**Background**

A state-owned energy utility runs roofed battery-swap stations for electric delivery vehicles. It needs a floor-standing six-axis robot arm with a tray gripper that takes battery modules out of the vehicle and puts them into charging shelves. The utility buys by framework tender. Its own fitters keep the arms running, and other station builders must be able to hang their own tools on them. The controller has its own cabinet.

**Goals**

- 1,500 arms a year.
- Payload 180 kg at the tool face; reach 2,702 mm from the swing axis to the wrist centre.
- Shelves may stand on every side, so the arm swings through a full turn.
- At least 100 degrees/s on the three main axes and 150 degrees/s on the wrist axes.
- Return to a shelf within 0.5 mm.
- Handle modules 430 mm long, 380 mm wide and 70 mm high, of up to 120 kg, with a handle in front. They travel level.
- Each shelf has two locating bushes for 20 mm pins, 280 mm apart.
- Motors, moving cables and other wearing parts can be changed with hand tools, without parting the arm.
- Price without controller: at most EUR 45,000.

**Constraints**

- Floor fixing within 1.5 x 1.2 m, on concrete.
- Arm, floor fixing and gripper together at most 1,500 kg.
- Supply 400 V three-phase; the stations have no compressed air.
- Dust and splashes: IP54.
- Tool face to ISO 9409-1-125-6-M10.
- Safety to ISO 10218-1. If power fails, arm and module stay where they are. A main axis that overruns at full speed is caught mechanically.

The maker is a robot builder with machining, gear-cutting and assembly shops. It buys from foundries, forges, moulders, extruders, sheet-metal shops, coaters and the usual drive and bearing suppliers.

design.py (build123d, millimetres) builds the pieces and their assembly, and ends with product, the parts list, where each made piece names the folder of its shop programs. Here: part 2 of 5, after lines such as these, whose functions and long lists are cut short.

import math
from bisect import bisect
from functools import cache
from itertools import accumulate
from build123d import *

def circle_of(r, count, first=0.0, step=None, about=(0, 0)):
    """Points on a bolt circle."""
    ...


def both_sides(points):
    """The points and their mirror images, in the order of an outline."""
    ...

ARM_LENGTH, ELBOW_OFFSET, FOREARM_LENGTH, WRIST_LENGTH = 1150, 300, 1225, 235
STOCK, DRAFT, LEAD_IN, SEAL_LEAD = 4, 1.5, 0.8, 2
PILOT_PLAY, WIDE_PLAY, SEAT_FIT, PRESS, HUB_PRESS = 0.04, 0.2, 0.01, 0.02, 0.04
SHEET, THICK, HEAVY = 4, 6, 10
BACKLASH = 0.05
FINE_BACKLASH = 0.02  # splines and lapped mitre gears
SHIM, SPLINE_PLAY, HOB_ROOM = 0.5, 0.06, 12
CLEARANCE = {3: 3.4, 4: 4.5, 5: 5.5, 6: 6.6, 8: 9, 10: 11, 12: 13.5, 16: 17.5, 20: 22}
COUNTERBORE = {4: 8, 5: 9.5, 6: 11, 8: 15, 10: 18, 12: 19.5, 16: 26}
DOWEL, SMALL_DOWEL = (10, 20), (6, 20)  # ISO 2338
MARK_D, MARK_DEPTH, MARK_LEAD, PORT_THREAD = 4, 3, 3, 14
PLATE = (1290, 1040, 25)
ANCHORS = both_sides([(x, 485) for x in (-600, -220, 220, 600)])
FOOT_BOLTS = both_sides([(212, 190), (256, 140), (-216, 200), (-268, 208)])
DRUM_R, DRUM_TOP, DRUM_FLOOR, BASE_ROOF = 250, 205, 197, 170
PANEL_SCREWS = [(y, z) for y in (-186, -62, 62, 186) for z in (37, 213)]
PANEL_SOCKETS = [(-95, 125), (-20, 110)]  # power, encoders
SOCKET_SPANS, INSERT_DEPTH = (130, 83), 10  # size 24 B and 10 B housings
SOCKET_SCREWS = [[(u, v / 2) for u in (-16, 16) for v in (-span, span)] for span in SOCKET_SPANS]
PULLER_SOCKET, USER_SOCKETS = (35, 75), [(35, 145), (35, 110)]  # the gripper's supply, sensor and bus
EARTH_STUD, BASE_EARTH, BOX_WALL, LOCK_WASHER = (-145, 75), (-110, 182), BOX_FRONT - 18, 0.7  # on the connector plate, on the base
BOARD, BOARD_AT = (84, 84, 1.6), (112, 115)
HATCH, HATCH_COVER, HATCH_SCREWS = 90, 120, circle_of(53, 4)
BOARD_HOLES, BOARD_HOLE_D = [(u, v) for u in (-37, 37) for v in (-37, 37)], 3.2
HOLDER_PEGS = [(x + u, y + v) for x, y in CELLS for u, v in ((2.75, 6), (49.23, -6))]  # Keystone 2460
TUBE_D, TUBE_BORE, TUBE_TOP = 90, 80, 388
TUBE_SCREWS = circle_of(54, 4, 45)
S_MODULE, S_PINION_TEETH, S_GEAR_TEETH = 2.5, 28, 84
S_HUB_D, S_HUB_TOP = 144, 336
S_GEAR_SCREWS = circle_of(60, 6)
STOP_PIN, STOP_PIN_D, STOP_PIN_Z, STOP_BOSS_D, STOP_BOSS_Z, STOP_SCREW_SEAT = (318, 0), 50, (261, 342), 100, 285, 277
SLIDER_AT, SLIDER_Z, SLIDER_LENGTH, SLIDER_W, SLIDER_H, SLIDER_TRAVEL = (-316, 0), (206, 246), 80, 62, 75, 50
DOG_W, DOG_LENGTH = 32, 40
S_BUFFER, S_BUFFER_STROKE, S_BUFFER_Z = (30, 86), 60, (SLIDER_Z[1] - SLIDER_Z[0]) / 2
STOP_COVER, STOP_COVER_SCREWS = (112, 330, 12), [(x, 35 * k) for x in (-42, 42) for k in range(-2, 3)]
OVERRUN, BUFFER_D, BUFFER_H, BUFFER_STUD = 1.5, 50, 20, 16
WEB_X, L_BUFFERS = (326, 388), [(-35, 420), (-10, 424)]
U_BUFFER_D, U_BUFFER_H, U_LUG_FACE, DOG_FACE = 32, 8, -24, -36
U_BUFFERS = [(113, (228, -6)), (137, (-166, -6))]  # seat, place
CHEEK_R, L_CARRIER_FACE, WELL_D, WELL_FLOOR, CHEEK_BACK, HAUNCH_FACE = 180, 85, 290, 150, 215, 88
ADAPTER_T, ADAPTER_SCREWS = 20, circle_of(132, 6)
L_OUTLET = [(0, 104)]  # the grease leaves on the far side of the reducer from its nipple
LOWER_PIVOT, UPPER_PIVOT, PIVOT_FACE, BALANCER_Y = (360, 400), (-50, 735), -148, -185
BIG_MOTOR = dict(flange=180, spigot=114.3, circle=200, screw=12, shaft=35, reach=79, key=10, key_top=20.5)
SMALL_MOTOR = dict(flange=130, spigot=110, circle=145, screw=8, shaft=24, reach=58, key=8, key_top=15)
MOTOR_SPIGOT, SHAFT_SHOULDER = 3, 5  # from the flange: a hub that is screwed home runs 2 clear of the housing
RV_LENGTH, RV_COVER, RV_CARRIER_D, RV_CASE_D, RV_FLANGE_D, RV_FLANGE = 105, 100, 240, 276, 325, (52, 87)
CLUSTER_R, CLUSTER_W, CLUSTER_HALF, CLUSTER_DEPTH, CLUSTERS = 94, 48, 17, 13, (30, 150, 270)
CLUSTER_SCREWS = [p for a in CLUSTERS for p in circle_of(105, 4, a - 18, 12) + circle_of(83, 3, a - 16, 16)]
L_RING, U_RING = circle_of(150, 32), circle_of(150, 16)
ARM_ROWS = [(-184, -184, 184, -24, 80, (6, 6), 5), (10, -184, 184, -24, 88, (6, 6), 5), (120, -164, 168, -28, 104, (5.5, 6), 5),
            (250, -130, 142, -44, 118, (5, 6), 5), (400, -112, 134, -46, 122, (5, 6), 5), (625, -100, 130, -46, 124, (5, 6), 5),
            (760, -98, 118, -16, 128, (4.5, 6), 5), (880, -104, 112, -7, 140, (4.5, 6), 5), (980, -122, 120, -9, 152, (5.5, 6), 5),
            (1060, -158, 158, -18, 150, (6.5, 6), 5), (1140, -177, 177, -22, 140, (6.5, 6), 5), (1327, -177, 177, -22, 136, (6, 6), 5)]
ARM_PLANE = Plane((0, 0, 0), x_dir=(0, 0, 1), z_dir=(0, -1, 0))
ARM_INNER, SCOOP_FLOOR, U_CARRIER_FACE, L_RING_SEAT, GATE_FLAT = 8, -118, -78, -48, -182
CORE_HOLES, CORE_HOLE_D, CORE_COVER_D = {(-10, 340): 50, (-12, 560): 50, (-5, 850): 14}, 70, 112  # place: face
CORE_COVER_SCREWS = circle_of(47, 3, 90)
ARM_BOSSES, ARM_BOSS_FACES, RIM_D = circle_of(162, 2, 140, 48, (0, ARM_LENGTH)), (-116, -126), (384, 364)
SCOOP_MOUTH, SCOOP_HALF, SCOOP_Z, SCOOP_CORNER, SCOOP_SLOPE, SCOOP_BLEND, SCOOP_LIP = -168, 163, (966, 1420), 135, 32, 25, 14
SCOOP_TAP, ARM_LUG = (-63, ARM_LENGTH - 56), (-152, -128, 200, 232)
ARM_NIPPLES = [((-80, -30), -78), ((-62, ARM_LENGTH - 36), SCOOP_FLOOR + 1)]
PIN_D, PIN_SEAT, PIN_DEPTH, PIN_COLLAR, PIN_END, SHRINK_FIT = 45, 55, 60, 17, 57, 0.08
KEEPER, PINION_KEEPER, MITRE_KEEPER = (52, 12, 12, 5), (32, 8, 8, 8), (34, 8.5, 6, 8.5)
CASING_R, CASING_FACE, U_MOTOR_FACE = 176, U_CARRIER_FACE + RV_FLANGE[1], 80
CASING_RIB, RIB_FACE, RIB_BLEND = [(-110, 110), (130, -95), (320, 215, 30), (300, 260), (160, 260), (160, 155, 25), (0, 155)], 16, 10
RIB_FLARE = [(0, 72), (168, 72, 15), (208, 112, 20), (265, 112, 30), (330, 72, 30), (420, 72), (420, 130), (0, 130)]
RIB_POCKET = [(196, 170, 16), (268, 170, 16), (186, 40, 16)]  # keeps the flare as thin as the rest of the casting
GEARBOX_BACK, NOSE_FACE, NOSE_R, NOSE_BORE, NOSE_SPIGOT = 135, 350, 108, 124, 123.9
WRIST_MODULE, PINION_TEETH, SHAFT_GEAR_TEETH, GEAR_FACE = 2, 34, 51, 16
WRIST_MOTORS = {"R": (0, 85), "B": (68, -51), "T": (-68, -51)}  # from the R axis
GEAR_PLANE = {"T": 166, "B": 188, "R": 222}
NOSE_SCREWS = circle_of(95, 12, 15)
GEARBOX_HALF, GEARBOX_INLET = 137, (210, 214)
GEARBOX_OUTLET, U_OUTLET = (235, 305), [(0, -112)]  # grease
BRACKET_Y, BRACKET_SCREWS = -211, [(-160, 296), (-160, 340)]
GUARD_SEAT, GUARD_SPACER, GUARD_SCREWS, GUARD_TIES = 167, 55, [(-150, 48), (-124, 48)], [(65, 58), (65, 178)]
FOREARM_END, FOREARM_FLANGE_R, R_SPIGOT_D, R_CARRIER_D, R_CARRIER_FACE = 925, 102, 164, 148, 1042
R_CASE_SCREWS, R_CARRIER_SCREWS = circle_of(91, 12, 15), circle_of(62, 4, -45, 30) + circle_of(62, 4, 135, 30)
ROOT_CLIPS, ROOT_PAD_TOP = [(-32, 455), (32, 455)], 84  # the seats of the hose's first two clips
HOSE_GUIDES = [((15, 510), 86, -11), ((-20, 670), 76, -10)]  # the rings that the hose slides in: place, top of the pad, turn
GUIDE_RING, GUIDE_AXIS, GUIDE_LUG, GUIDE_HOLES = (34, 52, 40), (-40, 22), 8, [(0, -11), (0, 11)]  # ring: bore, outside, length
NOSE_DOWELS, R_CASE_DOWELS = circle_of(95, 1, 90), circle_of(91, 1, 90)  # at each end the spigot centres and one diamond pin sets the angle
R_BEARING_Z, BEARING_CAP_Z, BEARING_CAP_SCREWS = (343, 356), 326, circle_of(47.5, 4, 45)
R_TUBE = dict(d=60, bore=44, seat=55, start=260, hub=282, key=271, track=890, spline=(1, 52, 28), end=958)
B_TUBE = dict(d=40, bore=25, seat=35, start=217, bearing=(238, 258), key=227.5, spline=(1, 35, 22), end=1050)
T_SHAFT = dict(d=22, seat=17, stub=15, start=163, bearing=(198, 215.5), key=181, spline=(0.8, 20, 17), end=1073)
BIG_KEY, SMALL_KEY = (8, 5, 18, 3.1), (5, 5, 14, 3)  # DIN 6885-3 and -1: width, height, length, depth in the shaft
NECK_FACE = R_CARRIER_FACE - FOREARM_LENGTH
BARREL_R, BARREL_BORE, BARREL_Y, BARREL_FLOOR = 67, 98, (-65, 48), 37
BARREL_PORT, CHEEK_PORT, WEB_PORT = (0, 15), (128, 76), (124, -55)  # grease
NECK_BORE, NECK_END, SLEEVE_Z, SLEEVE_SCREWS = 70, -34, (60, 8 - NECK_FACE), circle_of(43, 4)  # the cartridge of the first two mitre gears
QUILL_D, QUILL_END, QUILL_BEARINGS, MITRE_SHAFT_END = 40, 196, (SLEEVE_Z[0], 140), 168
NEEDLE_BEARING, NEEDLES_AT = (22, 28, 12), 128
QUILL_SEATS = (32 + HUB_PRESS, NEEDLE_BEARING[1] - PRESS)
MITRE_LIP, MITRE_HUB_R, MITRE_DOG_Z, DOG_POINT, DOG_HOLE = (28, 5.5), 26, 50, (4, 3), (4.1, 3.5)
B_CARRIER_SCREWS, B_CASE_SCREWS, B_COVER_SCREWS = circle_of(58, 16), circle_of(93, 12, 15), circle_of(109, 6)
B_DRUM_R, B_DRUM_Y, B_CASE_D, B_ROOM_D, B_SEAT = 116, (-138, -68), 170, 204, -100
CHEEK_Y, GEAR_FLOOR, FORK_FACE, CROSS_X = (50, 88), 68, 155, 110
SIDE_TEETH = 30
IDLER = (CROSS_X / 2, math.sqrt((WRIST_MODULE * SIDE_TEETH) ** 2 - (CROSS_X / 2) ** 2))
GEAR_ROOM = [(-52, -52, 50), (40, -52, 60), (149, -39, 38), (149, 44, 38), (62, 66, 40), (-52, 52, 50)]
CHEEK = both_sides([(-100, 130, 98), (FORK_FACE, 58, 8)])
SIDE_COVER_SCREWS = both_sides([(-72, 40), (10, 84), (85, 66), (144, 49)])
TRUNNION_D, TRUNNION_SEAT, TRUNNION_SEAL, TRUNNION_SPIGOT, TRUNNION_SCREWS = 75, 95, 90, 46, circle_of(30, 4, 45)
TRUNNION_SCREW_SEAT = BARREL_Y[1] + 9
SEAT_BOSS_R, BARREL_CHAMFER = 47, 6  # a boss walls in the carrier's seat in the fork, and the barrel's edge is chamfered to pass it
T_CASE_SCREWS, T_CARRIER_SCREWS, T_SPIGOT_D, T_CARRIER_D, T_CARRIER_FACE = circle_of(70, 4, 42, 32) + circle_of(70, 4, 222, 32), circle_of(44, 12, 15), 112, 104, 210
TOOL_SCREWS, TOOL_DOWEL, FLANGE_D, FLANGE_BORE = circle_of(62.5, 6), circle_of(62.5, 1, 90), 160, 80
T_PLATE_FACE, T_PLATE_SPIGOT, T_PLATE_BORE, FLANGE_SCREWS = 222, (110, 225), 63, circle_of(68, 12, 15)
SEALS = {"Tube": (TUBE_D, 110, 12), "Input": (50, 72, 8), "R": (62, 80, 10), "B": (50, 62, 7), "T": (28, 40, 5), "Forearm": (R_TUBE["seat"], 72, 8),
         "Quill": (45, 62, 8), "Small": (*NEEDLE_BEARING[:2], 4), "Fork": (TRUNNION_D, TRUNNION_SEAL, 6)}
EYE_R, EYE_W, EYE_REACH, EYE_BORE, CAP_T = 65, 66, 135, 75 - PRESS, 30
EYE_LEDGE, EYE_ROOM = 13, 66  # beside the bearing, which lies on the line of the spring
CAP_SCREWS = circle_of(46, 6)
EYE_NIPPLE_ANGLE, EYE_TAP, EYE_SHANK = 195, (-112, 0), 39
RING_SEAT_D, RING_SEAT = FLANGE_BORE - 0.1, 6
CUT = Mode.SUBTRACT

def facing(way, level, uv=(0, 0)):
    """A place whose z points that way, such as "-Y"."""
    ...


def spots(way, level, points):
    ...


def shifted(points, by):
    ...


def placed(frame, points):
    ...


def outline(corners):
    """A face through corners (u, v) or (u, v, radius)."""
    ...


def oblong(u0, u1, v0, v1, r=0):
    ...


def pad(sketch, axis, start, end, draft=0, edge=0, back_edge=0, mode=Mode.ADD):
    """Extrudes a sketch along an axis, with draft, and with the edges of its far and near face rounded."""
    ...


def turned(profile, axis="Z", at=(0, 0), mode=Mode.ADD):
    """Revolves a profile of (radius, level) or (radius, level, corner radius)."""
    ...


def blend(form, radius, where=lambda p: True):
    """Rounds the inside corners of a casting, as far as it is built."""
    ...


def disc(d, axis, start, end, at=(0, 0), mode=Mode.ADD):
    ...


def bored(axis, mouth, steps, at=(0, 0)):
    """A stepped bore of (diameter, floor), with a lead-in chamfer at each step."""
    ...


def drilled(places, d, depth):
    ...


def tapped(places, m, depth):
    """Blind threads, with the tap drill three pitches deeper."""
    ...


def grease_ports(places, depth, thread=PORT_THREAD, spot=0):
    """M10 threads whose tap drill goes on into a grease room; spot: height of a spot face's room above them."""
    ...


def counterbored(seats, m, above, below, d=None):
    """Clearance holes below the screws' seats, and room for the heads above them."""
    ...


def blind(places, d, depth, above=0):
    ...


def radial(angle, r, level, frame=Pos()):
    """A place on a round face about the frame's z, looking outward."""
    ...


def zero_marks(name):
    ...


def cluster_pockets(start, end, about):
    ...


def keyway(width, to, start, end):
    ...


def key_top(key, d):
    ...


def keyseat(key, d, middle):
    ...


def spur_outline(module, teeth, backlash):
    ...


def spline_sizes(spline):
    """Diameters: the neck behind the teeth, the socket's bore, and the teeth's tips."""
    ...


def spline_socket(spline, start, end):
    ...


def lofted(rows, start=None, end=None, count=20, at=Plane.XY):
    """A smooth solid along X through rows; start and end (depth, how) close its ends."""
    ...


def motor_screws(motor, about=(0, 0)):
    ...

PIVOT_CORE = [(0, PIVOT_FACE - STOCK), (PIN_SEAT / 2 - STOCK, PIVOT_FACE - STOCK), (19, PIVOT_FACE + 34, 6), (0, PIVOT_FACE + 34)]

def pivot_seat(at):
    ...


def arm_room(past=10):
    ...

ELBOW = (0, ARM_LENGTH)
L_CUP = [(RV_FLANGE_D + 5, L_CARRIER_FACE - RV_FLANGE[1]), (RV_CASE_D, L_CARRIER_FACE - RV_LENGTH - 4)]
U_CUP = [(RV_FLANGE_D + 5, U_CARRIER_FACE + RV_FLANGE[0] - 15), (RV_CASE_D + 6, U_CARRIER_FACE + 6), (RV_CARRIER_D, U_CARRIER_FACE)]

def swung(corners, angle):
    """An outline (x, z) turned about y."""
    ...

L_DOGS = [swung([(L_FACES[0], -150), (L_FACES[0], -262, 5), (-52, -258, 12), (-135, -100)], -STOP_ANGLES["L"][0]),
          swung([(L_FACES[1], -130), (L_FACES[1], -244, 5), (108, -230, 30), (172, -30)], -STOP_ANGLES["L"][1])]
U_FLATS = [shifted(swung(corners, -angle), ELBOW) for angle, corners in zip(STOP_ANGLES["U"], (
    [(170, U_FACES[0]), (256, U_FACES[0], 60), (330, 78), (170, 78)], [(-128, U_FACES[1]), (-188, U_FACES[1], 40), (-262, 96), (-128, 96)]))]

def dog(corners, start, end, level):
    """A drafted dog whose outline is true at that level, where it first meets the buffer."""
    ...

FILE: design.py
@cache
def arm_form():
    parting = -ARM_ROWS[0][6]
    with BuildPart() as form:
        add(lofted(ARM_ROWS, (184, "barrel"), (177, "barrel"), 56, ARM_PLANE))
        pad(oblong(-SCOOP_HALF, SCOOP_HALF, *SCOOP_Z, SCOOP_CORNER), "Y", SCOOP_MOUTH, SCOOP_FLOOR, SCOOP_SLOPE, edge=SCOOP_BLEND, mode=CUT)
        skin = form.faces().sort_by(SortBy.AREA)[-1]
        fillet(skin.edges().filter_by(lambda e: (e @ 0.5).Y < SCOOP_FLOOR + 1), SCOOP_LIP)
        turned([(0, PIVOT_FACE - STOCK), (54, PIVOT_FACE - STOCK), (56, -132, 14), (66, -118, 14), (68, -40), (0, -40)], "Y", UPPER_PIVOT)
        turned(PIVOT_CORE, "Y", UPPER_PIVOT, CUT)
        for at, face in zip(ARM_BOSSES, ARM_BOSS_FACES):
            turned([(0, face), (10, face, 3), (13, -60), (0, -60)], "Y", at)
        for at, face in CORE_HOLES.items():
            turned([(0, face + 3), (CORE_COVER_D / 2 + 1, face + 3), (CORE_COVER_D / 2 + 7, face - 17), (0, face - 17)], "Y", at)
        for at in ((0, 0), ELBOW):
            turned([(0, ARM_INNER + 3), (192, ARM_INNER + 3), (194, 60), (0, 60)], "Y", at, CUT)
        for half in (16, -16):
            pad(oblong(*ARM_LUG, 4), "Y", parting, parting + half, DRAFT)
        dog(L_DOGS[0], parting, -64, L_BUFFERS[0][0] + BUFFER_D / 2)
        for corners, right in ((L_DOGS[1], DOG_FACE), *[(flat, U_LUG_FACE - 2) for flat in U_FLATS]):
            for side in (ARM_INNER - 1, right):
                pad(outline(corners), "Y", parting, side, DRAFT, edge=4)
    return form.part


def arm_cups():
    """The cored seats of the two reducers, and the grease room behind the lower one"""
    with BuildPart() as cups:
        for at, cup in (((0, 0), [*L_CUP, (250, -60)]), (ELBOW, U_CUP)):
            tops = [ARM_INNER + 3, *[floor + 3 for _, floor in cup]]
            walls = [p for (d, _), top, floor in zip(cup, tops, tops[1:]) for p in ((d / 2 - 3, top), (d / 2 - 3 - (top - floor) / 30, floor))]
            turned([(0, 45), (walls[0][0] - 2, 45), *walls, (0, tops[-1])], "Y", at)
    return cups.part


def make_lower_arm():
    with BuildPart() as arm:
        add(arm_form())
        add([arm_room(), arm_cups()], mode=CUT)
        for at, cup, rim in zip(((0, 0), ELBOW), (L_CUP, U_CUP), RIM_D):
            disc(rim, "Y", ARM_INNER, ARM_INNER + 3, at, CUT)
            bored("Y", ARM_INNER, cup, at)
        pad(oblong(-60, 60, -70, 20), "Z", GATE_FLAT, GATE_FLAT - 5, mode=CUT)
        counterbored(spots("-Y", L_RING_SEAT, L_RING), 12, 70, 60)
        cluster_pockets(SCOOP_FLOOR, SCOOP_FLOOR + CLUSTER_DEPTH, ELBOW)
        drilled(spots("-Y", SCOOP_FLOOR, shifted(CLUSTER_SCREWS, ELBOW)), CLEARANCE[12], 45)
        disc(120, "Y", PIVOT_FACE, PIVOT_FACE - 6, UPPER_PIVOT, CUT)
        pivot_seat(UPPER_PIVOT)
        for at, seat in ARM_NIPPLES:
            grease_ports(spots("-Y", seat, [at]), 62, spot=12)
        for at, face in CORE_HOLES.items():
            disc(CORE_COVER_D + 12, "Y", face, face + 10, at, CUT)
            tapped(spots("+Y", face, shifted(CORE_COVER_SCREWS, at)), 6, 9)
        tapped([facing("-Y", *at) for at in zip(ARM_BOSS_FACES, ARM_BOSSES)] + spots("-Y", SCOOP_FLOOR, [SCOOP_TAP]), 8, 12)
        zero_marks("arm")
    return arm.part


R_AXIS = (0, ELBOW_OFFSET)
GEARBOX_PORTS = [facing("-Y", -GEARBOX_HALF, GEARBOX_INLET), facing("+Y", GEARBOX_HALF, GEARBOX_OUTLET)]
CASING_TAPS = [radial(angle, r, -y, facing("-Y", 0)) for angle, r, y in ((226, 184, 40), (251, CASING_R, 22))]
GEARBOX = shifted([(-GEARBOX_HALF, -119, 26), (GEARBOX_HALF, -119, 26), (GEARBOX_HALF, 22, 30), (72, 154, 22), (-72, 154, 22), (-GEARBOX_HALF, 22, 30)], R_AXIS)


def casing_room(past=5):
    """The greased room of the three spur pairs"""
    with BuildPart() as room:
        turned([(0, 158), (62, 158, 4), (82, 215, 10), (82, 300, 15), (NOSE_BORE / 2 - STOCK, 320), (NOSE_BORE / 2 - STOCK, NOSE_FACE + past), (0, NOSE_FACE + past)], "X", R_AXIS)
        for at in shifted(WRIST_MOTORS.values(), R_AXIS):
            turned([(0, GEARBOX_BACK - past), (50, GEARBOX_BACK - past), (50, 205), (40, 246, 6), (0, 246)], "X", at)
    return room.part


@cache
def casing_form():
    nose = shifted([(-NOSE_R, -NOSE_R, 100), (NOSE_R, -NOSE_R, 100), (NOSE_R, 45, 100), (45, NOSE_R, 100), (-45, NOSE_R, 100), (-NOSE_R, 45, 100)], R_AXIS)
    with BuildPart() as form:
        pad(outline(CASING_RIB), "Y", RIB_FACE, 120, back_edge=5)
        turned(RIB_FLARE, "Y", mode=CUT)
        sides = form.faces().filter_by(lambda f: abs(f.normal_at().Y) < 0.01)
        fillet(sides.edges().filter_by(lambda e: e.bounding_box().min.Y > 60), 8)
        pad(outline([(-168, 20), (-108, 100), (-110, GUARD_SEAT + 3), (-178, GUARD_SEAT + 3), (-186, 130)]), "Y", RIB_FACE, 68)
        pad(outline([(-190, 24), (-190, 70), (-163, 70)]), "Z", 0, 180, mode=CUT)
        turned([(0, CASING_FACE - STOCK), (CASING_R, CASING_FACE - STOCK), (CASING_R - 3, 76, 10), (135, 76), (130, U_MOTOR_FACE + STOCK), (0, U_MOTOR_FACE + STOCK)], "Y")
        turned([(0, 0), (RV_CASE_D / 2 - 3, 0), (RV_CASE_D / 2 - STOCK, 27), (26, 27), (26, 90), (0, 90)], "Y", mode=CUT)
        pad(outline(GEARBOX), "X", GEARBOX_BACK - STOCK, 255)
        blend(form, RIB_BLEND, lambda p: p.Z > 180 and p.X < 250)
        loft([Plane.YZ.offset(255) * outline(GEARBOX), Plane.YZ.offset(300) * outline(nose)])
        turned([(0, 290), (NOSE_R - 4, 290), (NOSE_R - 4, 318), (NOSE_R, 324), (NOSE_R, NOSE_FACE + STOCK), (0, NOSE_FACE + STOCK)], "X", R_AXIS)
        pad(oblong(-176, -95, 278, 358, 14), "X", GEARBOX_BACK - STOCK, 162, edge=5)
        blend(form, 5, lambda p: p.Y < -118 and p.X < 170 or p.Z < 170 and abs(p.Y - 27) > 0.1)
        pad(outline(RIB_POCKET), "Y", 114, 72, 3, edge=10, mode=CUT)
        (front, _), (rear, _) = U_BUFFERS
        pad(outline([(204, front, 6), (248, front, 3), (248, 190), (170, 190)]), "Y", 30, U_LUG_FACE - 4, edge=2)
        pad(outline([(-140, rear, 3), (-184, rear, 2), (-176, GUARD_SEAT - 1, 10), (-114, GUARD_SEAT - 1, 3)]), "Y", 30, U_LUG_FACE, edge=2)
        blend(form, 5, lambda p: abs(p.Z - rear) < 0.1 and p.X < -140)
        turned([(0, 60), (14, 60), (12, U_MOTOR_FACE, 1), (0, U_MOTOR_FACE)], "Y", (-146, 151))  # a clamping pad opposite the rear lug
        pad(outline(swung([(-26, 168), (0, 184, 5), (26, 168)], 224)), "Y", 22, 58)
        turned([(0, -GEARBOX_HALF - 3), (10, -GEARBOX_HALF - 3, 3), (11, -105), (0, -105)], "Y", (241, 194))
    return form.part


def make_elbow_casing():
    with BuildPart() as casing:
        add(casing_form())
        add(casing_room(), mode=CUT)
        disc(2 * CASING_R + 4, "Y", 0, CASING_FACE, mode=CUT)
        turned([(RV_FLANGE_D / 2, 0), (CASING_R + 2, 0), (CASING_R + 2, CASING_FACE + 2), (RV_FLANGE_D / 2, CASING_FACE + 2)], "Y", mode=CUT)
        bored("Y", CASING_FACE, [(RV_CASE_D, 31)])
        tapped(spots("-Y", CASING_FACE, U_RING), 12, 24)
        disc(280, "Y", U_MOTOR_FACE, 90, mode=CUT)
        bored("Y", U_MOTOR_FACE, [(BIG_MOTOR["spigot"], U_MOTOR_FACE - 5), (72, U_MOTOR_FACE - 15), (60, 30)])
        tapped(spots("+Y", U_MOTOR_FACE, motor_screws(BIG_MOTOR)), 12, 21)
        pad(oblong(-190, 150, 178, 470), "X", GEARBOX_BACK, GEARBOX_BACK - 6, mode=CUT)
        for at in shifted(WRIST_MOTORS.values(), R_AXIS):
            bored("X", GEARBOX_BACK, [(SMALL_MOTOR["spigot"], GEARBOX_BACK + 5)], at)
            tapped(spots("-X", GEARBOX_BACK, motor_screws(SMALL_MOTOR, at)), 8, 15)
        tapped(spots("-X", GEARBOX_BACK, BRACKET_SCREWS), 8, 15)
        disc(2 * NOSE_R + 4, "X", NOSE_FACE, NOSE_FACE + 6, R_AXIS, CUT)
        bored("X", NOSE_FACE, [(NOSE_BORE, NOSE_FACE - 14)], R_AXIS)
        tapped(spots("+X", NOSE_FACE, shifted(NOSE_SCREWS, R_AXIS)), 10, 21)
        pad(oblong(-185, -85, 10, 75), "Z", GUARD_SEAT, GUARD_SEAT + 6, mode=CUT)
        tapped(spots("+Z", GUARD_SEAT, GUARD_SCREWS), 8, 15)
        grease_ports(GEARBOX_PORTS + spots("+Y", U_MOTOR_FACE, U_OUTLET), 60)
        tapped([facing("-Z", *at) for at in U_BUFFERS], 10, BUFFER_STUD + 2)
        blind(spots("+X", NOSE_FACE, shifted(NOSE_DOWELS, R_AXIS)), DOWEL[0], DOWEL[1] / 2 + 2)
        tapped(CASING_TAPS, 6, 9)
        zero_marks("casing")
    return casing.part


FOREARM_START, REAR_SEAT, FRONT_SEAT, SEAT_RADII = NOSE_FACE - 10, NOSE_FACE + 22, FOREARM_END - 25, (84.5, 82.5)
R_BEARING_SEAT, FOREARM_FRONT = 80, [(R_SPIGOT_D, FOREARM_END - 8), (SEALS["Forearm"][1], FOREARM_END - 22)]
GUIDE_SEATS = [facing("+Y", top, at) * Rot(0, 0, turn) for at, top, turn in HOSE_GUIDES]
GUIDE_TAPS = [seat * Pos(*at) for seat in GUIDE_SEATS for at in GUIDE_HOLES]


def forearm_room(past=10):
    with BuildPart() as room:
        turned([(0, FOREARM_START - past - 4), (35, FOREARM_START - past), (35, 372), (66, 392, 10), (68, 520), (60, 545), (60, 882, 10), (32, 900),
                (32, FOREARM_END - 4), (60, FOREARM_END - 3), (60, FOREARM_END + past), (0, FOREARM_END + past + 8)])
    return room.part


@cache
def forearm_form():
    with BuildPart() as form:
        turned([(0, FOREARM_START - 8), (NOSE_BORE / 2 + 3, FOREARM_START - 2), (NOSE_BORE / 2 + 3, NOSE_FACE - 6, 3), (NOSE_R, NOSE_FACE - 2), (NOSE_R, REAR_SEAT + 2), (83, REAR_SEAT + 4, 3),
                (82, 535, 10), (73, 548, 10), (72, 880, 30), (80, FRONT_SEAT - 4, 3), (FOREARM_FLANGE_R, FRONT_SEAT - 2), (FOREARM_FLANGE_R, FOREARM_END + 2), (0, FOREARM_END + 10)])
        for at in ROOT_CLIPS:
            turned([(0, 64), (16, 64), (12, ROOT_PAD_TOP + 2), (0, ROOT_PAD_TOP + 2)], "Y", at)
        for at, top, turn in HOSE_GUIDES:
            pad(Pos(*at) * Rot(0, 0, -turn) * oblong(-14, 14, -25, 25, 12), "Y", top - 20, top + 2, 5)
    return form.part


def make_forearm():
    spigot = NOSE_SPIGOT / 2
    with BuildPart() as forearm:
        add(forearm_form())
        add(forearm_room(), mode=CUT)
        turned([(0, 330), (115, 330), (115, NOSE_FACE), (spigot, NOSE_FACE), (spigot, FOREARM_START + LEAD_IN), (spigot - LEAD_IN, FOREARM_START), (0, FOREARM_START)], mode=CUT)
        bored("Z", FOREARM_START, [(R_BEARING_SEAT, R_BEARING_Z[1])])
        tapped(spots("-Z", FOREARM_START, BEARING_CAP_SCREWS), 5, 13)
        disc(220, "Z", FOREARM_END, FOREARM_END + 6, mode=CUT)
        bored("Z", FOREARM_END, FOREARM_FRONT)
        for r, seat, to in zip(SEAT_RADII, (REAR_SEAT, FRONT_SEAT), (REAR_SEAT + 6, FRONT_SEAT - 6)):
            turned([(r, seat), (115, seat), (115, to), (r, to)], mode=CUT)
        drilled(spots("+Z", REAR_SEAT, NOSE_SCREWS), CLEARANCE[10], 22)
        drilled(spots("-Z", FRONT_SEAT, R_CASE_SCREWS), CLEARANCE[8], 25)
        blind(spots("-Z", NOSE_FACE, NOSE_DOWELS) + spots("+Z", FOREARM_END, R_CASE_DOWELS), DOWEL[0], DOWEL[1] / 2 + 2)
        for at, top, *_ in HOSE_GUIDES + [(at, ROOT_PAD_TOP) for at in ROOT_CLIPS]:
            disc(56, "Y", top, top + 4, at, CUT)
        tapped(spots("+Y", ROOT_PAD_TOP, ROOT_CLIPS) + GUIDE_TAPS, 6, 10)
    return forearm.part


NECK_ROWS = [(-172, -50, 50, -48, 48, (2.2, 2.2), 0), (-140, -46, 45, -42, 42, (2.6, 2.6), 0), (-100, -48, 44, -40, 40, (3.2, 3.2), 0), (-30, -58, 44, -40, 40, (4, 4), 0)]


@cache
def wrist_body_form():
    right, left = BARREL_Y
    with BuildPart() as form:
        disc(156, "X", NECK_FACE - 9, NECK_FACE + 22)
        turned([(0, right - 5), (BARREL_R, right - 5), (BARREL_R, left - BARREL_CHAMFER), (BARREL_R - BARREL_CHAMFER - 5, left + 5), (0, left + 5)], "Y")
        for side in (1, -1):
            # draft from the parting, and room for the T reducer at full bend
            pad(outline([(NECK_FACE - 9, 0), (NECK_FACE - 6, side * 84), (NECK_FACE - 10, side * 84)]), "Y", -80, 80, mode=CUT)
            pad(outline([(NECK_FACE + 22, 0), (NECK_FACE + 20, side * 62), (NECK_FACE + 2, side * 84), (NECK_FACE + 26, side * 84)]), "Y", -80, 80, mode=CUT)
            for face, out in ((right, -1), (left, 1)):
                pad(outline([(face + 5 * out, 0), (face + 2 * out, side * 70), (face + 6 * out, side * 70)]), "X", -70, 70, mode=CUT)
        add(lofted(NECK_ROWS, count=10))
        turned([(0, NECK_FACE + 10), (53, NECK_FACE + 10), (53, NECK_FACE + 20), (48, NECK_FACE + 24, 6), (38, NECK_FACE + 52), (0, NECK_FACE + 52)], "X")
    return form.part


def wrist_body_room(past=10):
    """The cored gear room and the way into it"""
    mouth, r = BARREL_Y[0] - past, BARREL_BORE / 2 - 3
    with BuildPart() as room:
        turned([(0, mouth - 12), (r, mouth), (r, BARREL_FLOOR - 3), (0, BARREL_FLOOR - 3)], "Y")
        turned([(0, NECK_FACE - past - 12), (NECK_BORE / 2 - 3, NECK_FACE - past), (NECK_BORE / 2 - 3, 0), (0, 0)], "X")
    return room.part


def make_wrist_body():
    right, left = BARREL_Y
    with BuildPart() as body:
        add(wrist_body_form())
        add(wrist_body_room(), mode=CUT)
        disc(160, "X", NECK_FACE - 10, NECK_FACE - 4, mode=CUT)
        bored("X", NECK_FACE - 4, [(R_CARRIER_D, NECK_FACE), (NECK_BORE, NECK_END)])
        drilled(spots("-X", NECK_FACE, R_CARRIER_SCREWS), 10, 23)
        tapped(spots("-X", NECK_FACE, SLEEVE_SCREWS), 5, 10)
        disc(140, "Y", right, right - 6, mode=CUT)
        disc(140, "Y", left, left + 6, mode=CUT)
        bored("Y", right, [(BARREL_BORE, BARREL_FLOOR)])
        bored("Y", left, [(TRUNNION_SPIGOT, BARREL_FLOOR - 1)])
        tapped(spots("-Y", right, B_CARRIER_SCREWS), 8, 17)
        drilled(spots("+Y", left, TRUNNION_SCREWS), 6, 12)
        grease_ports([facing("+Z", BARREL_R - 2, BARREL_PORT)], 20, spot=4)
        zero_marks("wrist")
    return body.part


FORK_PORTS = [facing("-Z", -61, CHEEK_PORT), facing("+Z", 61, CHEEK_PORT), facing("+Z", 68, WEB_PORT)]
FORK_PORT_DEPTHS = [(33, 28), (33, 28), (66, PORT_THREAD)]  # drill, tap


@cache
def fork_casting():
    (outer, inner), face = B_DRUM_Y, FORK_FACE + 3
    with BuildPart() as casting:
        pad(outline(both_sides([(70, 14, 10), (118, 70, 12), (146, 70, 6)])), "Y", inner - 12, CHEEK_Y[0] + 10, edge=4, back_edge=4)
        for z in (-40, 0, 40):
            pad(outline([(95, -60), (150, -60), (150, -88, 10), (116, -130), (95, -130)]), "Z", z - 8, z + 8)
        turned([(0, outer - 3), (B_DRUM_R, outer - 3), (B_DRUM_R, inner, 8), (0, inner)], "Y")
        turned([(0, 128), (80, 128, 5), (80, face), (0, face)], "X")
        pad(outline(both_sides([CHEEK[0], (face, 57, 4)])), "Y", CHEEK_Y[1] + 3, CHEEK_Y[0], edge=3)
        turned([(0, CHEEK_Y[0] - 10), (SEAT_BOSS_R - 10, CHEEK_Y[0] - 10), (SEAT_BOSS_R, CHEEK_Y[0]), (0, CHEEK_Y[0])], "Y", (CROSS_X, 0))
        turned([(0, outer - 3), (B_ROOM_D / 2 - 3, outer - 3), (B_ROOM_D / 2 - 3, B_SEAT - 3), (B_CASE_D / 2 - 3, B_SEAT - 3), (B_CASE_D / 2 - 3, inner), (0, inner)], "Y", mode=CUT)
        turned([(0, -66), (19, -66, 8), (19, CHEEK_Y[1] + 3), (0, CHEEK_Y[1] + 3)], "Y", (CROSS_X, 0), CUT)
        disc(37, "X", CROSS_X, face, mode=CUT)
    return casting.part


def make_wrist_fork():
    outer, inner = B_DRUM_Y
    with BuildPart() as fork:
        add(fork_casting())
        disc(240, "Y", outer, outer - 5, mode=CUT)
        bored("Y", outer, [(B_ROOM_D, B_SEAT), (B_CASE_D, inner + 2)])
        tapped(spots("-Y", B_SEAT, B_CASE_SCREWS), 8, 18)
        tapped(spots("-Y", outer, B_COVER_SCREWS), 5, 13)
        pad(oblong(-120, 170, -120, 120), "Y", CHEEK_Y[1], CHEEK_Y[1] + 5, mode=CUT)
        pad(outline(GEAR_ROOM), "Y", GEAR_FLOOR, CHEEK_Y[1], mode=CUT)
        bored("Y", GEAR_FLOOR, [(TRUNNION_SEAT, GEAR_FLOOR - 10), (TRUNNION_SEAL, CHEEK_Y[0] - 1)])
        bored("Y", GEAR_FLOOR, [(TRUNNION_D + 0.5, BARREL_Y[1]), (TRUNNION_SPIGOT, -24)], (CROSS_X, 0))
        tapped(spots("+Y", BARREL_Y[1], shifted(TRUNNION_SCREWS, (CROSS_X, 0))), 6, 13)
        bored("Y", GEAR_FLOOR, [(14, GEAR_FLOOR - 3)], IDLER)
        drilled(spots("+Y", GEAR_FLOOR, [IDLER]), 6, GEAR_FLOOR - CHEEK_Y[0])
        tapped(spots("+Y", CHEEK_Y[1], SIDE_COVER_SCREWS), 5, 10)
        pad(oblong(-100, 100, -100, 100), "X", FORK_FACE, FORK_FACE + 5, mode=CUT)
        bored("X", FORK_FACE, [(T_SPIGOT_D, FORK_FACE - 5), (45, CROSS_X)])
        tapped(spots("+X", FORK_FACE, T_CASE_SCREWS), 8, 14)
        for port, depths in zip(FORK_PORTS, FORK_PORT_DEPTHS):
            grease_ports([port], *depths, spot=9)
        zero_marks("fork")
    return fork.part


EYE_PORT = radial(EYE_NIPPLE_ANGLE, EYE_R, 0)  # over the groove in the bearing's outer ring


@cache
def eye_casting():
    half = EYE_W / 2
    with BuildPart() as casting:
        turned([(26, -half - 2), (EYE_R - 1, -half - 2, 4), (EYE_R, 0), (EYE_R - 1, half + 2, 4), (26, half + 2), (24, 0)])
        for side in (1, -1):
            pad(oblong(-26, 26, -100, -50), "Z", 0, side * 26, 2, edge=6)
            pad(oblong(-EYE_SHANK, EYE_SHANK, -EYE_REACH - 3, -88, 8), "Z", 0, side * 38, 2, edge=4)
        blend(casting, 5)
    return casting.part


def make_balancer_eye():
    half = EYE_W / 2
    with BuildPart() as eye:
        add(eye_casting())
        for side in (1, -1):
            disc(2 * EYE_R + 4, "Z", side * half, side * (half + 4), mode=CUT)
        bored("Z", half, [(EYE_BORE, EYE_LEDGE - half), (EYE_ROOM, -half)])
        tapped(spots("+Z", half, CAP_SCREWS), 6, 17)
        pad(oblong(-45, 45, -45, 45), "Y", -EYE_REACH, -EYE_REACH - 5, mode=CUT)
        tapped(spots("-Y", -EYE_REACH, [(0, 0)]), 24, 35)
        tapped(spots("-X", -EYE_SHANK, [EYE_TAP]), 8, 12)
        grease_ports([EYE_PORT], 30)
    return eye.part


# Turned pieces: the outside as (radius, z) from the lower end up, and the bore likewise.
def stepped(start, *steps, c=0.5):
    """An outside of (diameter, end), with a chamfer at both ends."""
    line = [p for (d, end), low in zip(steps, [start, *[s[1] for s in steps]]) for p in ((d / 2, low), (d / 2, end))]
    (r0, z0), (r1, z1) = line[0], line[-1]
    return [(r0 - c, z0), (r0, z0 + abs(c)), *line[1:-1], (r1, z1 - abs(c)), (r1 - c, z1)]


def hollow(start, *steps):
    return stepped(start, *steps, c=-0.5)


def coned(outside, drop=SEAL_LEAD, end=1):
    """An outside whose upper (1) or lower (-1) end leads a seal's lip up a polished cone of 1 in 2."""
    *rest, (r, _), (_, z) = outside[::end]
    return [*rest, (r, z - 2 * drop * end), (r - drop, z)][::end]


def lathe_body(outside, bore=None):
    turned([*outside, *(bore[::-1] if bore else [(0, outside[-1][1]), (0, outside[0][1])])])


def teeth_cut(module, teeth, start, end, backlash=BACKLASH):
    """Hobs the gaps into a blank that is turned to the tip circle."""
    rim = Face(Wire.make_circle(module * (teeth / 2 + 2)), [spur_outline(module, teeth, backlash).outer_wire()])
    pad(rim, "Z", start, end, mode=CUT)


def tip_d(module, teeth):
    return module * (teeth + 2)

def pinion_profile(axis):
    """From the motor's flange face"""
    start = GEAR_PLANE[axis] - GEARBOX_BACK
    end, shaft_end = max(start + GEAR_FACE, SMALL_MOTOR["reach"] + 3), SMALL_MOTOR["reach"] + 1
    nose = [(40, end)] if end > start + GEAR_FACE else []
    return stepped(SHAFT_SHOULDER, (40, start), (tip_d(WRIST_MODULE, PINION_TEETH), start + GEAR_FACE), *nose), hollow(SHAFT_SHOULDER, (SMALL_MOTOR["shaft"], shaft_end), (33, end))


def spline_neck(shaft):
    """From and to, of the neck that the hob runs out in."""
    teeth = shaft["end"] - shaft["spline"][2]
    return teeth - HOB_ROOM, teeth


def shaft_profile(shaft, *steps, front=None):
    """A wrist shaft up to its spline, before the neck is cut."""
    bore = [(shaft["bore"] / 2, shaft[k]) for k in ("start", "end")] if "bore" in shaft else None
    return stepped(shaft["start"], *steps, (front or shaft["d"], spline_neck(shaft)[0]), (spline_sizes(shaft["spline"])[2], shaft["end"])), bore


SHAFT_GEAR_D, SIDE_GEAR_D, SIDE_GEAR_Z = tip_d(WRIST_MODULE, SHAFT_GEAR_TEETH), tip_d(WRIST_MODULE, SIDE_TEETH), (70, 82)
MITRE_BACK, CROSS_BEARINGS, SIDE_HUB_END = 31, (33, GEAR_FLOOR - 12), SIDE_GEAR_Z[1] + 2
MITRE_SEAT = MITRE_BACK + SHIM  # the shim behind each mitre gear is chosen to set its mesh
STUB_D, STUB_BORE = T_SHAFT["stub"] + SEAT_FIT, T_SHAFT["stub"] - PRESS  # the T drive's hubs hold 80 N m by their fit; its peak is 35
S_GEAR_Z, S_PINION_Z = (S_HUB_TOP - 3, S_HUB_TOP + 19), (56, BIG_MOTOR["reach"] + 1)
PROFILES = {
    "cable tube": (coned(stepped(DRUM_FLOOR - 12, (TUBE_D - 0.15, DRUM_FLOOR), (124, DRUM_TOP), (TUBE_D, TUBE_TOP), c=1)), stepped(DRUM_FLOOR - 12, (TUBE_BORE, TUBE_TOP), c=-2)),
    "centre gear": (stepped(S_GEAR_Z[0], (tip_d(S_MODULE, S_GEAR_TEETH), S_GEAR_Z[1])), hollow(S_GEAR_Z[0], (S_HUB_D, S_HUB_TOP), (98, S_GEAR_Z[1]))),
    "S pinion": (stepped(SHAFT_SHOULDER, (56, S_PINION_Z[0]), (tip_d(S_MODULE, S_PINION_TEETH), S_PINION_Z[1])), hollow(SHAFT_SHOULDER, (BIG_MOTOR["shaft"], S_PINION_Z[1]))),
    **{f"{axis} pinion": pinion_profile(axis) for axis in "RBT"},
    "R gear": (stepped(GEAR_PLANE["R"], (SHAFT_GEAR_D, GEAR_PLANE["R"] + GEAR_FACE), (78, R_TUBE["hub"])),
               hollow(GEAR_PLANE["R"], (62, B_TUBE["bearing"][1]), (R_TUBE["seat"] - PILOT_PLAY - HUB_PRESS, R_TUBE["hub"]))),
    "B gear": (coned(stepped(GEAR_PLANE["B"], (SHAFT_GEAR_D, GEAR_PLANE["B"] + GEAR_FACE), (56, GEAR_PLANE["R"] - 2), (SEALS["B"][0], B_TUBE["bearing"][0])), 3.5),
               hollow(GEAR_PLANE["B"], (40, T_SHAFT["bearing"][1]), (B_TUBE["seat"] - HUB_PRESS, B_TUBE["bearing"][0]))),
    "T gear": (coned(stepped(GEAR_PLANE["T"], (SHAFT_GEAR_D, GEAR_PLANE["T"] + GEAR_FACE), (32, GEAR_PLANE["B"] - 2), (SEALS["T"][0], T_SHAFT["bearing"][0]))),
               hollow(GEAR_PLANE["T"], (STUB_BORE, T_SHAFT["bearing"][0]))),
    "side gear": (stepped(GEAR_FLOOR, (24, SIDE_GEAR_Z[0]), (SIDE_GEAR_D, SIDE_GEAR_Z[1]), (24, SIDE_HUB_END)), hollow(GEAR_FLOOR, (STUB_BORE, SIDE_HUB_END))),
    "idler gear": (stepped(SIDE_GEAR_Z[0], (SIDE_GEAR_D, SIDE_GEAR_Z[1])), hollow(SIDE_GEAR_Z[0], (28, SIDE_GEAR_Z[1] - 10), (32 - SEAT_FIT, SIDE_GEAR_Z[1]))),
    "idler pin": (stepped(GEAR_FLOOR - 2.5, (14 - PRESS, GEAR_FLOOR), (18, SIDE_GEAR_Z[1] - 10), (12 - SEAT_FIT, SIDE_GEAR_Z[1])), None),
    "R tube": shaft_profile(R_TUBE, (R_TUBE["seat"] - PILOT_PLAY, R_BEARING_Z[0]), (R_TUBE["seat"] + SEAT_FIT, R_BEARING_Z[1]), (R_TUBE["d"], R_TUBE["track"]), front=R_TUBE["seat"]),
    "B tube": shaft_profile(B_TUBE, (B_TUBE["seat"] + SEAT_FIT, B_TUBE["bearing"][1])),
    "T shaft": shaft_profile(T_SHAFT, (STUB_D, T_SHAFT["bearing"][0]), (T_SHAFT["seat"] + SEAT_FIT, T_SHAFT["bearing"][1])),
    "R spacer": (coned(stepped(R_TUBE["hub"], (SEALS["R"][0], R_BEARING_Z[0])), 1.5, -1), hollow(R_TUBE["hub"], (R_TUBE["seat"], R_BEARING_Z[0]))),
    "bearing cap": (stepped(BEARING_CAP_Z, (110, FOREARM_START), (R_BEARING_SEAT - PILOT_PLAY, R_BEARING_Z[0])), hollow(BEARING_CAP_Z, (80, BEARING_CAP_Z + 10), (72, R_BEARING_Z[0]))),
    "cross shaft": (stepped(12, (STUB_D, MITRE_SEAT), (22, CROSS_BEARINGS[0]), (T_SHAFT["seat"] + SEAT_FIT, GEAR_FLOOR), (STUB_D, SIDE_HUB_END + 3)), None),
    "bearing carrier": (stepped(CROSS_BEARINGS[0], (TRUNNION_SPIGOT - PILOT_PLAY, BARREL_Y[1]), (TRUNNION_D, GEAR_FLOOR))[:3] + coned(stepped(BARREL_Y[1], (TRUNNION_D + SEAT_FIT, GEAR_FLOOR)), 1.5, -1),
                        hollow(CROSS_BEARINGS[0], (40, CROSS_BEARINGS[0] + 12), (35, CROSS_BEARINGS[1]), (40, GEAR_FLOOR))),
    "bearing sleeve": (stepped(SLEEVE_Z[0], (NECK_BORE - PILOT_PLAY, SHIM - NECK_FACE), (96, SLEEVE_Z[1])),
                       hollow(SLEEVE_Z[0], (62, QUILL_BEARINGS[0] + 12), (56, QUILL_BEARINGS[1]), (62, SLEEVE_Z[1]))),
    "B quill": (coned(stepped(MITRE_SEAT, (QUILL_D + SEAT_FIT, QUILL_BEARINGS[1] + 12), (SEALS["Quill"][0], QUILL_END))),
                hollow(MITRE_SEAT, (QUILL_SEATS[0], MITRE_SEAT + 9), (26.5, NEEDLES_AT), (QUILL_SEATS[1], MITRE_SHAFT_END - 2), (spline_sizes(B_TUBE["spline"])[1], QUILL_END))),
    "mitre shaft": (coned(stepped(12, (STUB_D, MITRE_SEAT + 9), (20, MITRE_SEAT + 11), (NEEDLE_BEARING[0], MITRE_SHAFT_END)), 1), None),
    "centring ring": (stepped(-8, (FLANGE_BORE - PRESS, RING_SEAT)), hollow(-8, (66, RING_SEAT))),
    "stop pin": (stepped(STOP_PIN_Z[0], (STOP_PIN_D + SHRINK_FIT, STOP_PIN_Z[1]), c=1), [*hollow(STOP_PIN_Z[0], (20, STOP_SCREW_SEAT), (CLEARANCE[12], STOP_PIN_Z[1]))[:4], (CLEARANCE[12] / 2, STOP_PIN_Z[1])]),
    "carrier plate": (stepped(T_CARRIER_FACE - 3, (FLANGE_D, T_PLATE_FACE), (T_PLATE_SPIGOT[0] - PILOT_PLAY, T_PLATE_SPIGOT[1] - WIDE_PLAY), c=1),
                      hollow(T_CARRIER_FACE - 3, (T_CARRIER_D, T_CARRIER_FACE), (T_PLATE_BORE, T_PLATE_SPIGOT[1] - WIDE_PLAY))),
    "tool flange": (stepped(T_PLATE_FACE, (FLANGE_D, WRIST_LENGTH), c=1), hollow(T_PLATE_FACE, T_PLATE_SPIGOT, (FLANGE_BORE, WRIST_LENGTH))),
    "motor adapter": (stepped(0, (WELL_D - 0.1, ADAPTER_T), c=1), hollow(0, (60, ADAPTER_T - 15), (72, ADAPTER_T - 5), (BIG_MOTOR["spigot"], ADAPTER_T))),
    "reducer cover": ([*stepped(-2, (B_ROOM_D - 0.1, 0), (2 * B_DRUM_R, 5)), (102, 5), (92, 15)], None),
    "pivot pin": (stepped(-PIN_DEPTH, (PIN_SEAT + SHRINK_FIT, 0), (62, PIN_COLLAR - 3), (54, PIN_COLLAR), (PIN_D + SEAT_FIT, PIN_END - 0.5), c=1), None),  # the keeper nips the bearing's ring
    "keeper": (stepped(0, KEEPER[:2]), hollow(0, (CLEARANCE[KEEPER[2]], KEEPER[3]), (COUNTERBORE[KEEPER[2]], KEEPER[1]))),
    "pinion keeper": (stepped(0, PINION_KEEPER[:2]), None),
    "mitre keeper": (stepped(0, (MITRE_LIP[0] - WIDE_PLAY, MITRE_LIP[1]), MITRE_KEEPER[:2]), None),
    "eye cap": ([*stepped(-EYE_LEDGE, (EYE_BORE - WIDE_PLAY, 0), (2 * EYE_R - 6, 15))[:-1], (54, CAP_T)], None),
    "guide pin": ([(4, -16), (5, -15), (5, -3), (3.8, -3), (3.8, 0), (10, 0), (10, 25), (3, 45)], None),
}
CLIP_GROOVE = (14.3, 1.1)  # DIN 471, 15 mm
MITRE_CLIP = 15 - CLIP_GROOVE[1]
GROOVES = {"T shaft": (GEAR_PLANE["T"] - CLIP_GROOVE[1],), "mitre shaft": (MITRE_CLIP,), "cross shaft": (MITRE_CLIP, SIDE_HUB_END)}
BORE_GROOVES = {"R gear": (65, B_TUBE["bearing"][0] - 2.15, B_TUBE["bearing"][0]), "B gear": (42.5, T_SHAFT["bearing"][0] - 1.85, T_SHAFT["bearing"][0])}  # DIN 472, 62 and 40 mm
CROSS_KEYS, QUILL_KEY, TOMMY_HOLE = (23, sum(SIDE_GEAR_Z) / 2), 50.5, (5, 12)
QUILL_SOCKET, MITRE_SOCKET, CHIP_ROOM = (QUILL_END - 24, QUILL_END), (MITRE_SHAFT_END - 19, MITRE_SHAFT_END), 5
GEARS = {  # module, teeth, face, keyway (width, top)
    "centre gear": (S_MODULE, S_GEAR_TEETH, S_GEAR_Z, None),
    "S pinion": (S_MODULE, S_PINION_TEETH, S_PINION_Z, (BIG_MOTOR["key"], BIG_MOTOR["key_top"] + 0.3)),
    **{f"{a} pinion": (WRIST_MODULE, PINION_TEETH, (z - GEARBOX_BACK, z - GEARBOX_BACK + GEAR_FACE), (SMALL_MOTOR["key"], SMALL_MOTOR["key_top"] + 0.3)) for a, z in GEAR_PLANE.items()},
    **{f"{a} gear": (WRIST_MODULE, SHAFT_GEAR_TEETH, (GEAR_PLANE[a], GEAR_PLANE[a] + GEAR_FACE), (key[0], key_top(key, d)))
       for a, key, d in (("R", BIG_KEY, R_TUBE["seat"]), ("B", BIG_KEY, B_TUBE["seat"]), ("T", SMALL_KEY, T_SHAFT["stub"]))},
    "side gear": (WRIST_MODULE, SIDE_TEETH, SIDE_GEAR_Z, (SMALL_KEY[0], key_top(SMALL_KEY, T_SHAFT["stub"]))),
    "idler gear": (WRIST_MODULE, SIDE_TEETH, SIDE_GEAR_Z, None),
}


def spur_gear(name):
    (module, teeth, face, key), (outside, bore) = GEARS[name], PROFILES[name]
    with BuildPart() as gear:
        lathe_body(outside, bore)
        teeth_cut(module, teeth, *face)
        if key:
            keyway(*key, bore[0][1], bore[-1][1])
        if name in BORE_GROOVES:
            size, start, end = BORE_GROOVES[name]
            disc(size, "Z", start, end, mode=CUT)
    return gear.part


def make_centre_gear():
    with BuildPart() as gear:
        add(spur_gear("centre gear"))
        counterbored(spots("+Z", S_HUB_TOP + 10, S_GEAR_SCREWS), 8, 10, 10)
    return gear.part


def make_s_pinion():
    return spur_gear("S pinion")


def make_r_pinion():
    return spur_gear("R pinion")


def make_b_pinion():
    return spur_gear("B pinion")


def make_t_pinion():
    return spur_gear("T pinion")


def make_r_gear():
    return spur_gear("R gear")


def make_b_gear():
    return spur_gear("B gear")


def make_t_gear():
    return spur_gear("T gear")


def make_side_gear():
    return spur_gear("side gear")


def make_idler_gear():
    return spur_gear("idler gear")


def make_cable_tube():
    with BuildPart() as tube:
        lathe_body(*PROFILES["cable tube"])
        drilled(spots("+Z", DRUM_TOP, TUBE_SCREWS), CLEARANCE[6], DRUM_TOP - DRUM_FLOOR)
    return tube.part


def keyed_shaft(name, key, d, keys):
    with BuildPart() as shaft:
        lathe_body(*PROFILES[name])
        for z in GROOVES.get(name, ()):
            turned([(CLIP_GROOVE[0] / 2, z), (d, z), (d, z + CLIP_GROOVE[1]), (CLIP_GROOVE[0] / 2, z + CLIP_GROOVE[1])], mode=CUT)
        for z in keys:
            keyseat(key, d, z)
    return shaft.part


def splined_shaft(name, sizes, key, d):
    (module, teeth, _), (start, end), neck = sizes["spline"], spline_neck(sizes), spline_sizes(sizes["spline"])[0] / 2
    with BuildPart() as shaft:
        add(keyed_shaft(name, key, d, [sizes["key"]]))
        turned([(neck, start), (sizes["d"], start), (sizes["d"], end), (neck, end)], mode=CUT)
        teeth_cut(module, teeth, end, sizes["end"], FINE_BACKLASH)
    return shaft.part


# The forearm seal comes over the spline on a sleeve, and climbs out of the neck on this cone
R_RAMP = [(spline_sizes(R_TUBE["spline"])[0] / 2 + rise, spline_neck(R_TUBE)[0] - 2 * rise) for rise in (0, 4)]


def make_r_tube():
    with BuildPart() as tube:
        add(splined_shaft("R tube", R_TUBE, BIG_KEY, R_TUBE["seat"]))
        turned([*R_RAMP, (R_RAMP[1][0], R_RAMP[0][1])], mode=CUT)
    return tube.part


def make_b_tube():
    return splined_shaft("B tube", B_TUBE, BIG_KEY, B_TUBE["seat"])


def make_t_shaft():
    """It spans 860 mm and would whirl at 3,600 rpm; its top speed is 2,200"""
    return splined_shaft("T shaft", T_SHAFT, SMALL_KEY, T_SHAFT["stub"])


def make_r_spacer():
    with BuildPart() as spacer:
        lathe_body(*PROFILES["R spacer"])
    return spacer.part


def make_bearing_cap():
    with BuildPart() as cap:
        lathe_body(*PROFILES["bearing cap"])
        drilled(spots("-Z", BEARING_CAP_Z, BEARING_CAP_SCREWS), CLEARANCE[5], FOREARM_START - BEARING_CAP_Z)
    return cap.part


MITRE_DOGS = [radial(a, QUILL_D / 2 + 0.1, MITRE_DOG_Z) for a in (90, 270)]


def make_b_quill():
    """Its front bore closes to the bearing's size when the mitre gear is pressed on"""
    with BuildPart() as quill:
        add(keyed_shaft("B quill", BIG_KEY, QUILL_D, [QUILL_KEY]))
        spline_socket(B_TUBE["spline"], *QUILL_SOCKET)
        blind(MITRE_DOGS, *DOG_HOLE)
    return quill.part


def make_mitre_shaft():
    with BuildPart() as shaft:
        add(keyed_shaft("mitre shaft", SMALL_KEY, T_SHAFT["stub"], CROSS_KEYS[:1]))
        bored("Z", MITRE_SHAFT_END, [(spline_sizes(T_SHAFT["spline"])[1], MITRE_SOCKET[0] - CHIP_ROOM)])
        spline_socket(T_SHAFT["spline"], *MITRE_SOCKET)
    return shaft.part


def make_cross_shaft():
    """A screw in the end thread draws the side gear on, so that the bearings take no force"""
    with BuildPart() as shaft:
        add(keyed_shaft("cross shaft", SMALL_KEY, T_SHAFT["stub"], CROSS_KEYS))
        tapped([facing("+Z", SIDE_HUB_END + 3)], 6, 12)
    return shaft.part


def make_idler_pin():
    with BuildPart() as pin:
        lathe_body(*PROFILES["idler pin"])
        drilled([facing("+Z", SIDE_GEAR_Z[1])], CLEARANCE[6], 30)
    return pin.part


def make_bearing_carrier():
    with BuildPart() as carrier:
        lathe_body(*PROFILES["bearing carrier"])
        counterbored(spots("+Z", TRUNNION_SCREW_SEAT, TRUNNION_SCREWS), 6, GEAR_FLOOR - TRUNNION_SCREW_SEAT, 10)
    return carrier.part


def make_bearing_sleeve():
    with BuildPart() as sleeve:
        lathe_body(*PROFILES["bearing sleeve"])
        drilled(spots("+Z", SLEEVE_Z[1], SLEEVE_SCREWS), CLEARANCE[5], 10)
    return sleeve.part


def make_centring_ring():
    with BuildPart() as centring:
        lathe_body(*PROFILES["centring ring"])
    return centring.part


def make_carrier_plate():
    """Its holes behind the tool screws leave room for their ends"""
    with BuildPart() as plate:
        lathe_body(*PROFILES["carrier plate"])
        counterbored(spots("+Z", T_CARRIER_FACE + 6, T_CARRIER_SCREWS), 8, 9, 10)
        drilled(spots("+Z", T_PLATE_FACE, TOOL_SCREWS), CLEARANCE[10], 20)
        drilled(spots("+Z", T_PLATE_FACE, TOOL_DOWEL), DOWEL[0], 20)
        drilled(spots("+Z", T_PLATE_FACE, FLANGE_SCREWS), 6, 20)
        zero_marks("flange")
    return plate.part


def make_tool_flange():
    with BuildPart() as plate:
        lathe_body(*PROFILES["tool flange"])
        counterbored(spots("+Z", WRIST_LENGTH - 6.5, FLANGE_SCREWS), 6, 6.5, 10)
        drilled(spots("+Z", WRIST_LENGTH, TOOL_SCREWS + TOOL_DOWEL), 10, 20)
    return plate.part


def make_motor_adapter():
    with BuildPart() as plate:
        lathe_body(*PROFILES["motor adapter"])
        counterbored(spots("+Z", ADAPTER_T - 11, ADAPTER_SCREWS), 10, 11, 10)
        drilled(spots("+Z", ADAPTER_T, motor_screws(BIG_MOTOR)), 12, ADAPTER_T)
        drilled(spots("+Z", ADAPTER_T, both_sides(L_OUTLET)[1:]), 10, ADAPTER_T)
    return plate.part


COVER_PORTS = circle_of(66, 2, -25)


def make_reducer_cover():
    with BuildPart() as cover:
        lathe_body(*PROFILES["reducer cover"])
        drilled(spots("+Z", 5, B_COVER_SCREWS), CLEARANCE[5], 5)
        drilled(spots("+Z", 15, COVER_PORTS), 10, 20)
    return cover.part


def make_pivot_pin():
    with BuildPart() as pin:
        lathe_body(*PROFILES["pivot pin"])
        drilled([facing("+Z", PIN_END)], CLEARANCE[12], PIN_END + PIN_DEPTH)
    return pin.part


def make_keeper():
    with BuildPart() as keeper:
        lathe_body(*PROFILES["keeper"])
    return keeper.part


def plain_keeper(name, sizes):
    _, thickness, screw, _ = sizes
    with BuildPart() as keeper:
        lathe_body(*PROFILES[name])
        drilled([facing("+Z", thickness)], CLEARANCE[screw], thickness)
    return keeper.part


def make_pinion_keeper():
    return plain_keeper("pinion keeper", PINION_KEEPER)


def make_mitre_keeper():
    return plain_keeper("mitre keeper", MITRE_KEEPER)


def make_stop_pin():
    with BuildPart() as pin:
        lathe_body(*PROFILES["stop pin"])
    return pin.part


def make_eye_cap():
    with BuildPart() as cap:
        lathe_body(*PROFILES["eye cap"])
        bored("Z", -EYE_LEDGE, [(EYE_ROOM, 8)])
        drilled(spots("+Z", CAP_T, CAP_SCREWS), CLEARANCE[6], CAP_T)
    return cap.part


def make_guide_pin():
    with BuildPart() as pin:
        lathe_body(*PROFILES["guide pin"])
        drilled([facing("+X", 10, (0, TOMMY_HOLE[1]))], TOMMY_HOLE[0], 20)
    return pin.part


# Flat pieces
def flat_plate(sketch, t, *patterns):
    with BuildPart() as plate:
        extrude(sketch, t)
        for points, d in patterns:
            drilled(spots("+Z", t, points), d, t)
    return plate.part


def round_face(d):
    return Face(Wire.make_circle(d / 2))


def make_floor_plate():
    length, width, t = PLATE
    return flat_plate(oblong(-length / 2, length / 2, -width / 2, width / 2, 20), t, (ANCHORS, 18), (FOOT_BOLTS, 20))


def make_core_cover():
    return flat_plate(round_face(CORE_COVER_D), SHEET, (placed(Rot(0, 0, 180), CORE_COVER_SCREWS), CLEARANCE[6]))


def make_stop_cover():
    """The blow tips the slider, whose heel lifts this with 87 kN"""
    (width, length, t), reach = STOP_COVER, DOG_LENGTH / 2 + SLIDER_TRAVEL + S_BUFFER_STROKE + 5
    with BuildPart() as cover:
        add(flat_plate(oblong(-width / 2, width / 2, -length / 2, length / 2, 14), t, (STOP_COVER_SCREWS, CLEARANCE[10])))
        pad(oblong(-DOG_W / 2 - 0.5, DOG_W / 2 + 0.5, -reach, reach, 4), "Z", 0, t, mode=CUT)
    return cover.part


SLIDER_FOOT = SLIDER_Z[1] - SLIDER_Z[0] - 0.3
S_BUFFER_SEATS = [facing(way, side * DOG_LENGTH / 2, (0, S_BUFFER_Z)) for side, way in ((1, "+Y"), (-1, "-Y"))]
S_BUFFER_ROOM = (24, 9)  # half width, corner


def make_stop_slider():
    with BuildPart() as slider:
        for width, top in ((SLIDER_W, SLIDER_FOOT), (DOG_W, SLIDER_H)):
            pad(oblong(-width / 2, width / 2, 0, top), "Y", -SLIDER_LENGTH / 2, SLIDER_LENGTH / 2)
        half, corner = S_BUFFER_ROOM
        for turn in (0, 180):
            pad(Rot(0, 0, turn) * oblong(-half, half, DOG_LENGTH / 2, SLIDER_LENGTH / 2 + corner, corner), "Z", 0, SLIDER_H, mode=CUT)
        drilled(S_BUFFER_SEATS[:1], 10, DOG_LENGTH)
    return slider.part


def make_side_cover():
    return flat_plate(outline(CHEEK), SHEET, (SIDE_COVER_SCREWS, CLEARANCE[5]))


def make_connector_plate():
    with BuildPart() as plate:
        add(flat_plate(oblong(-200, 200, 25, 225, 8), THICK, (PANEL_SCREWS, CLEARANCE[6]), ([PULLER_SOCKET, *USER_SOCKETS], 14), ([EARTH_STUD], 6),
                       ([p for points, at in zip([*SOCKET_SCREWS, HATCH_SCREWS], [*PANEL_SOCKETS, BOARD_AT]) for p in shifted(points, at)], 4)))
        for at, span in zip(PANEL_SOCKETS, SOCKET_SPANS):
            pad(Pos(*at) * oblong(-18, 18, 8 - span / 2, span / 2 - 8, 3), "Z", 0, THICK, mode=CUT)
        pad(Pos(*BOARD_AT) * oblong(-HATCH / 2, HATCH / 2, -HATCH / 2, HATCH / 2, 4), "Z", 0, THICK, mode=CUT)
    return plate.part


def make_battery_cover():
    """Brings the board out with it, so the cells are changed while the cables stay plugged"""
    half = HATCH_COVER / 2
    return flat_plate(oblong(-half, half, -half, half, 8), SHEET, (HATCH_SCREWS, CLEARANCE[4]), (BOARD_HOLES, 3))


def make_battery_board():
    return flat_plate(oblong(-BOARD[0] / 2, BOARD[0] / 2, -BOARD[1] / 2, BOARD[1] / 2), BOARD[2], (BOARD_HOLES, BOARD_HOLE_D), (HOLDER_PEGS, 2.64))
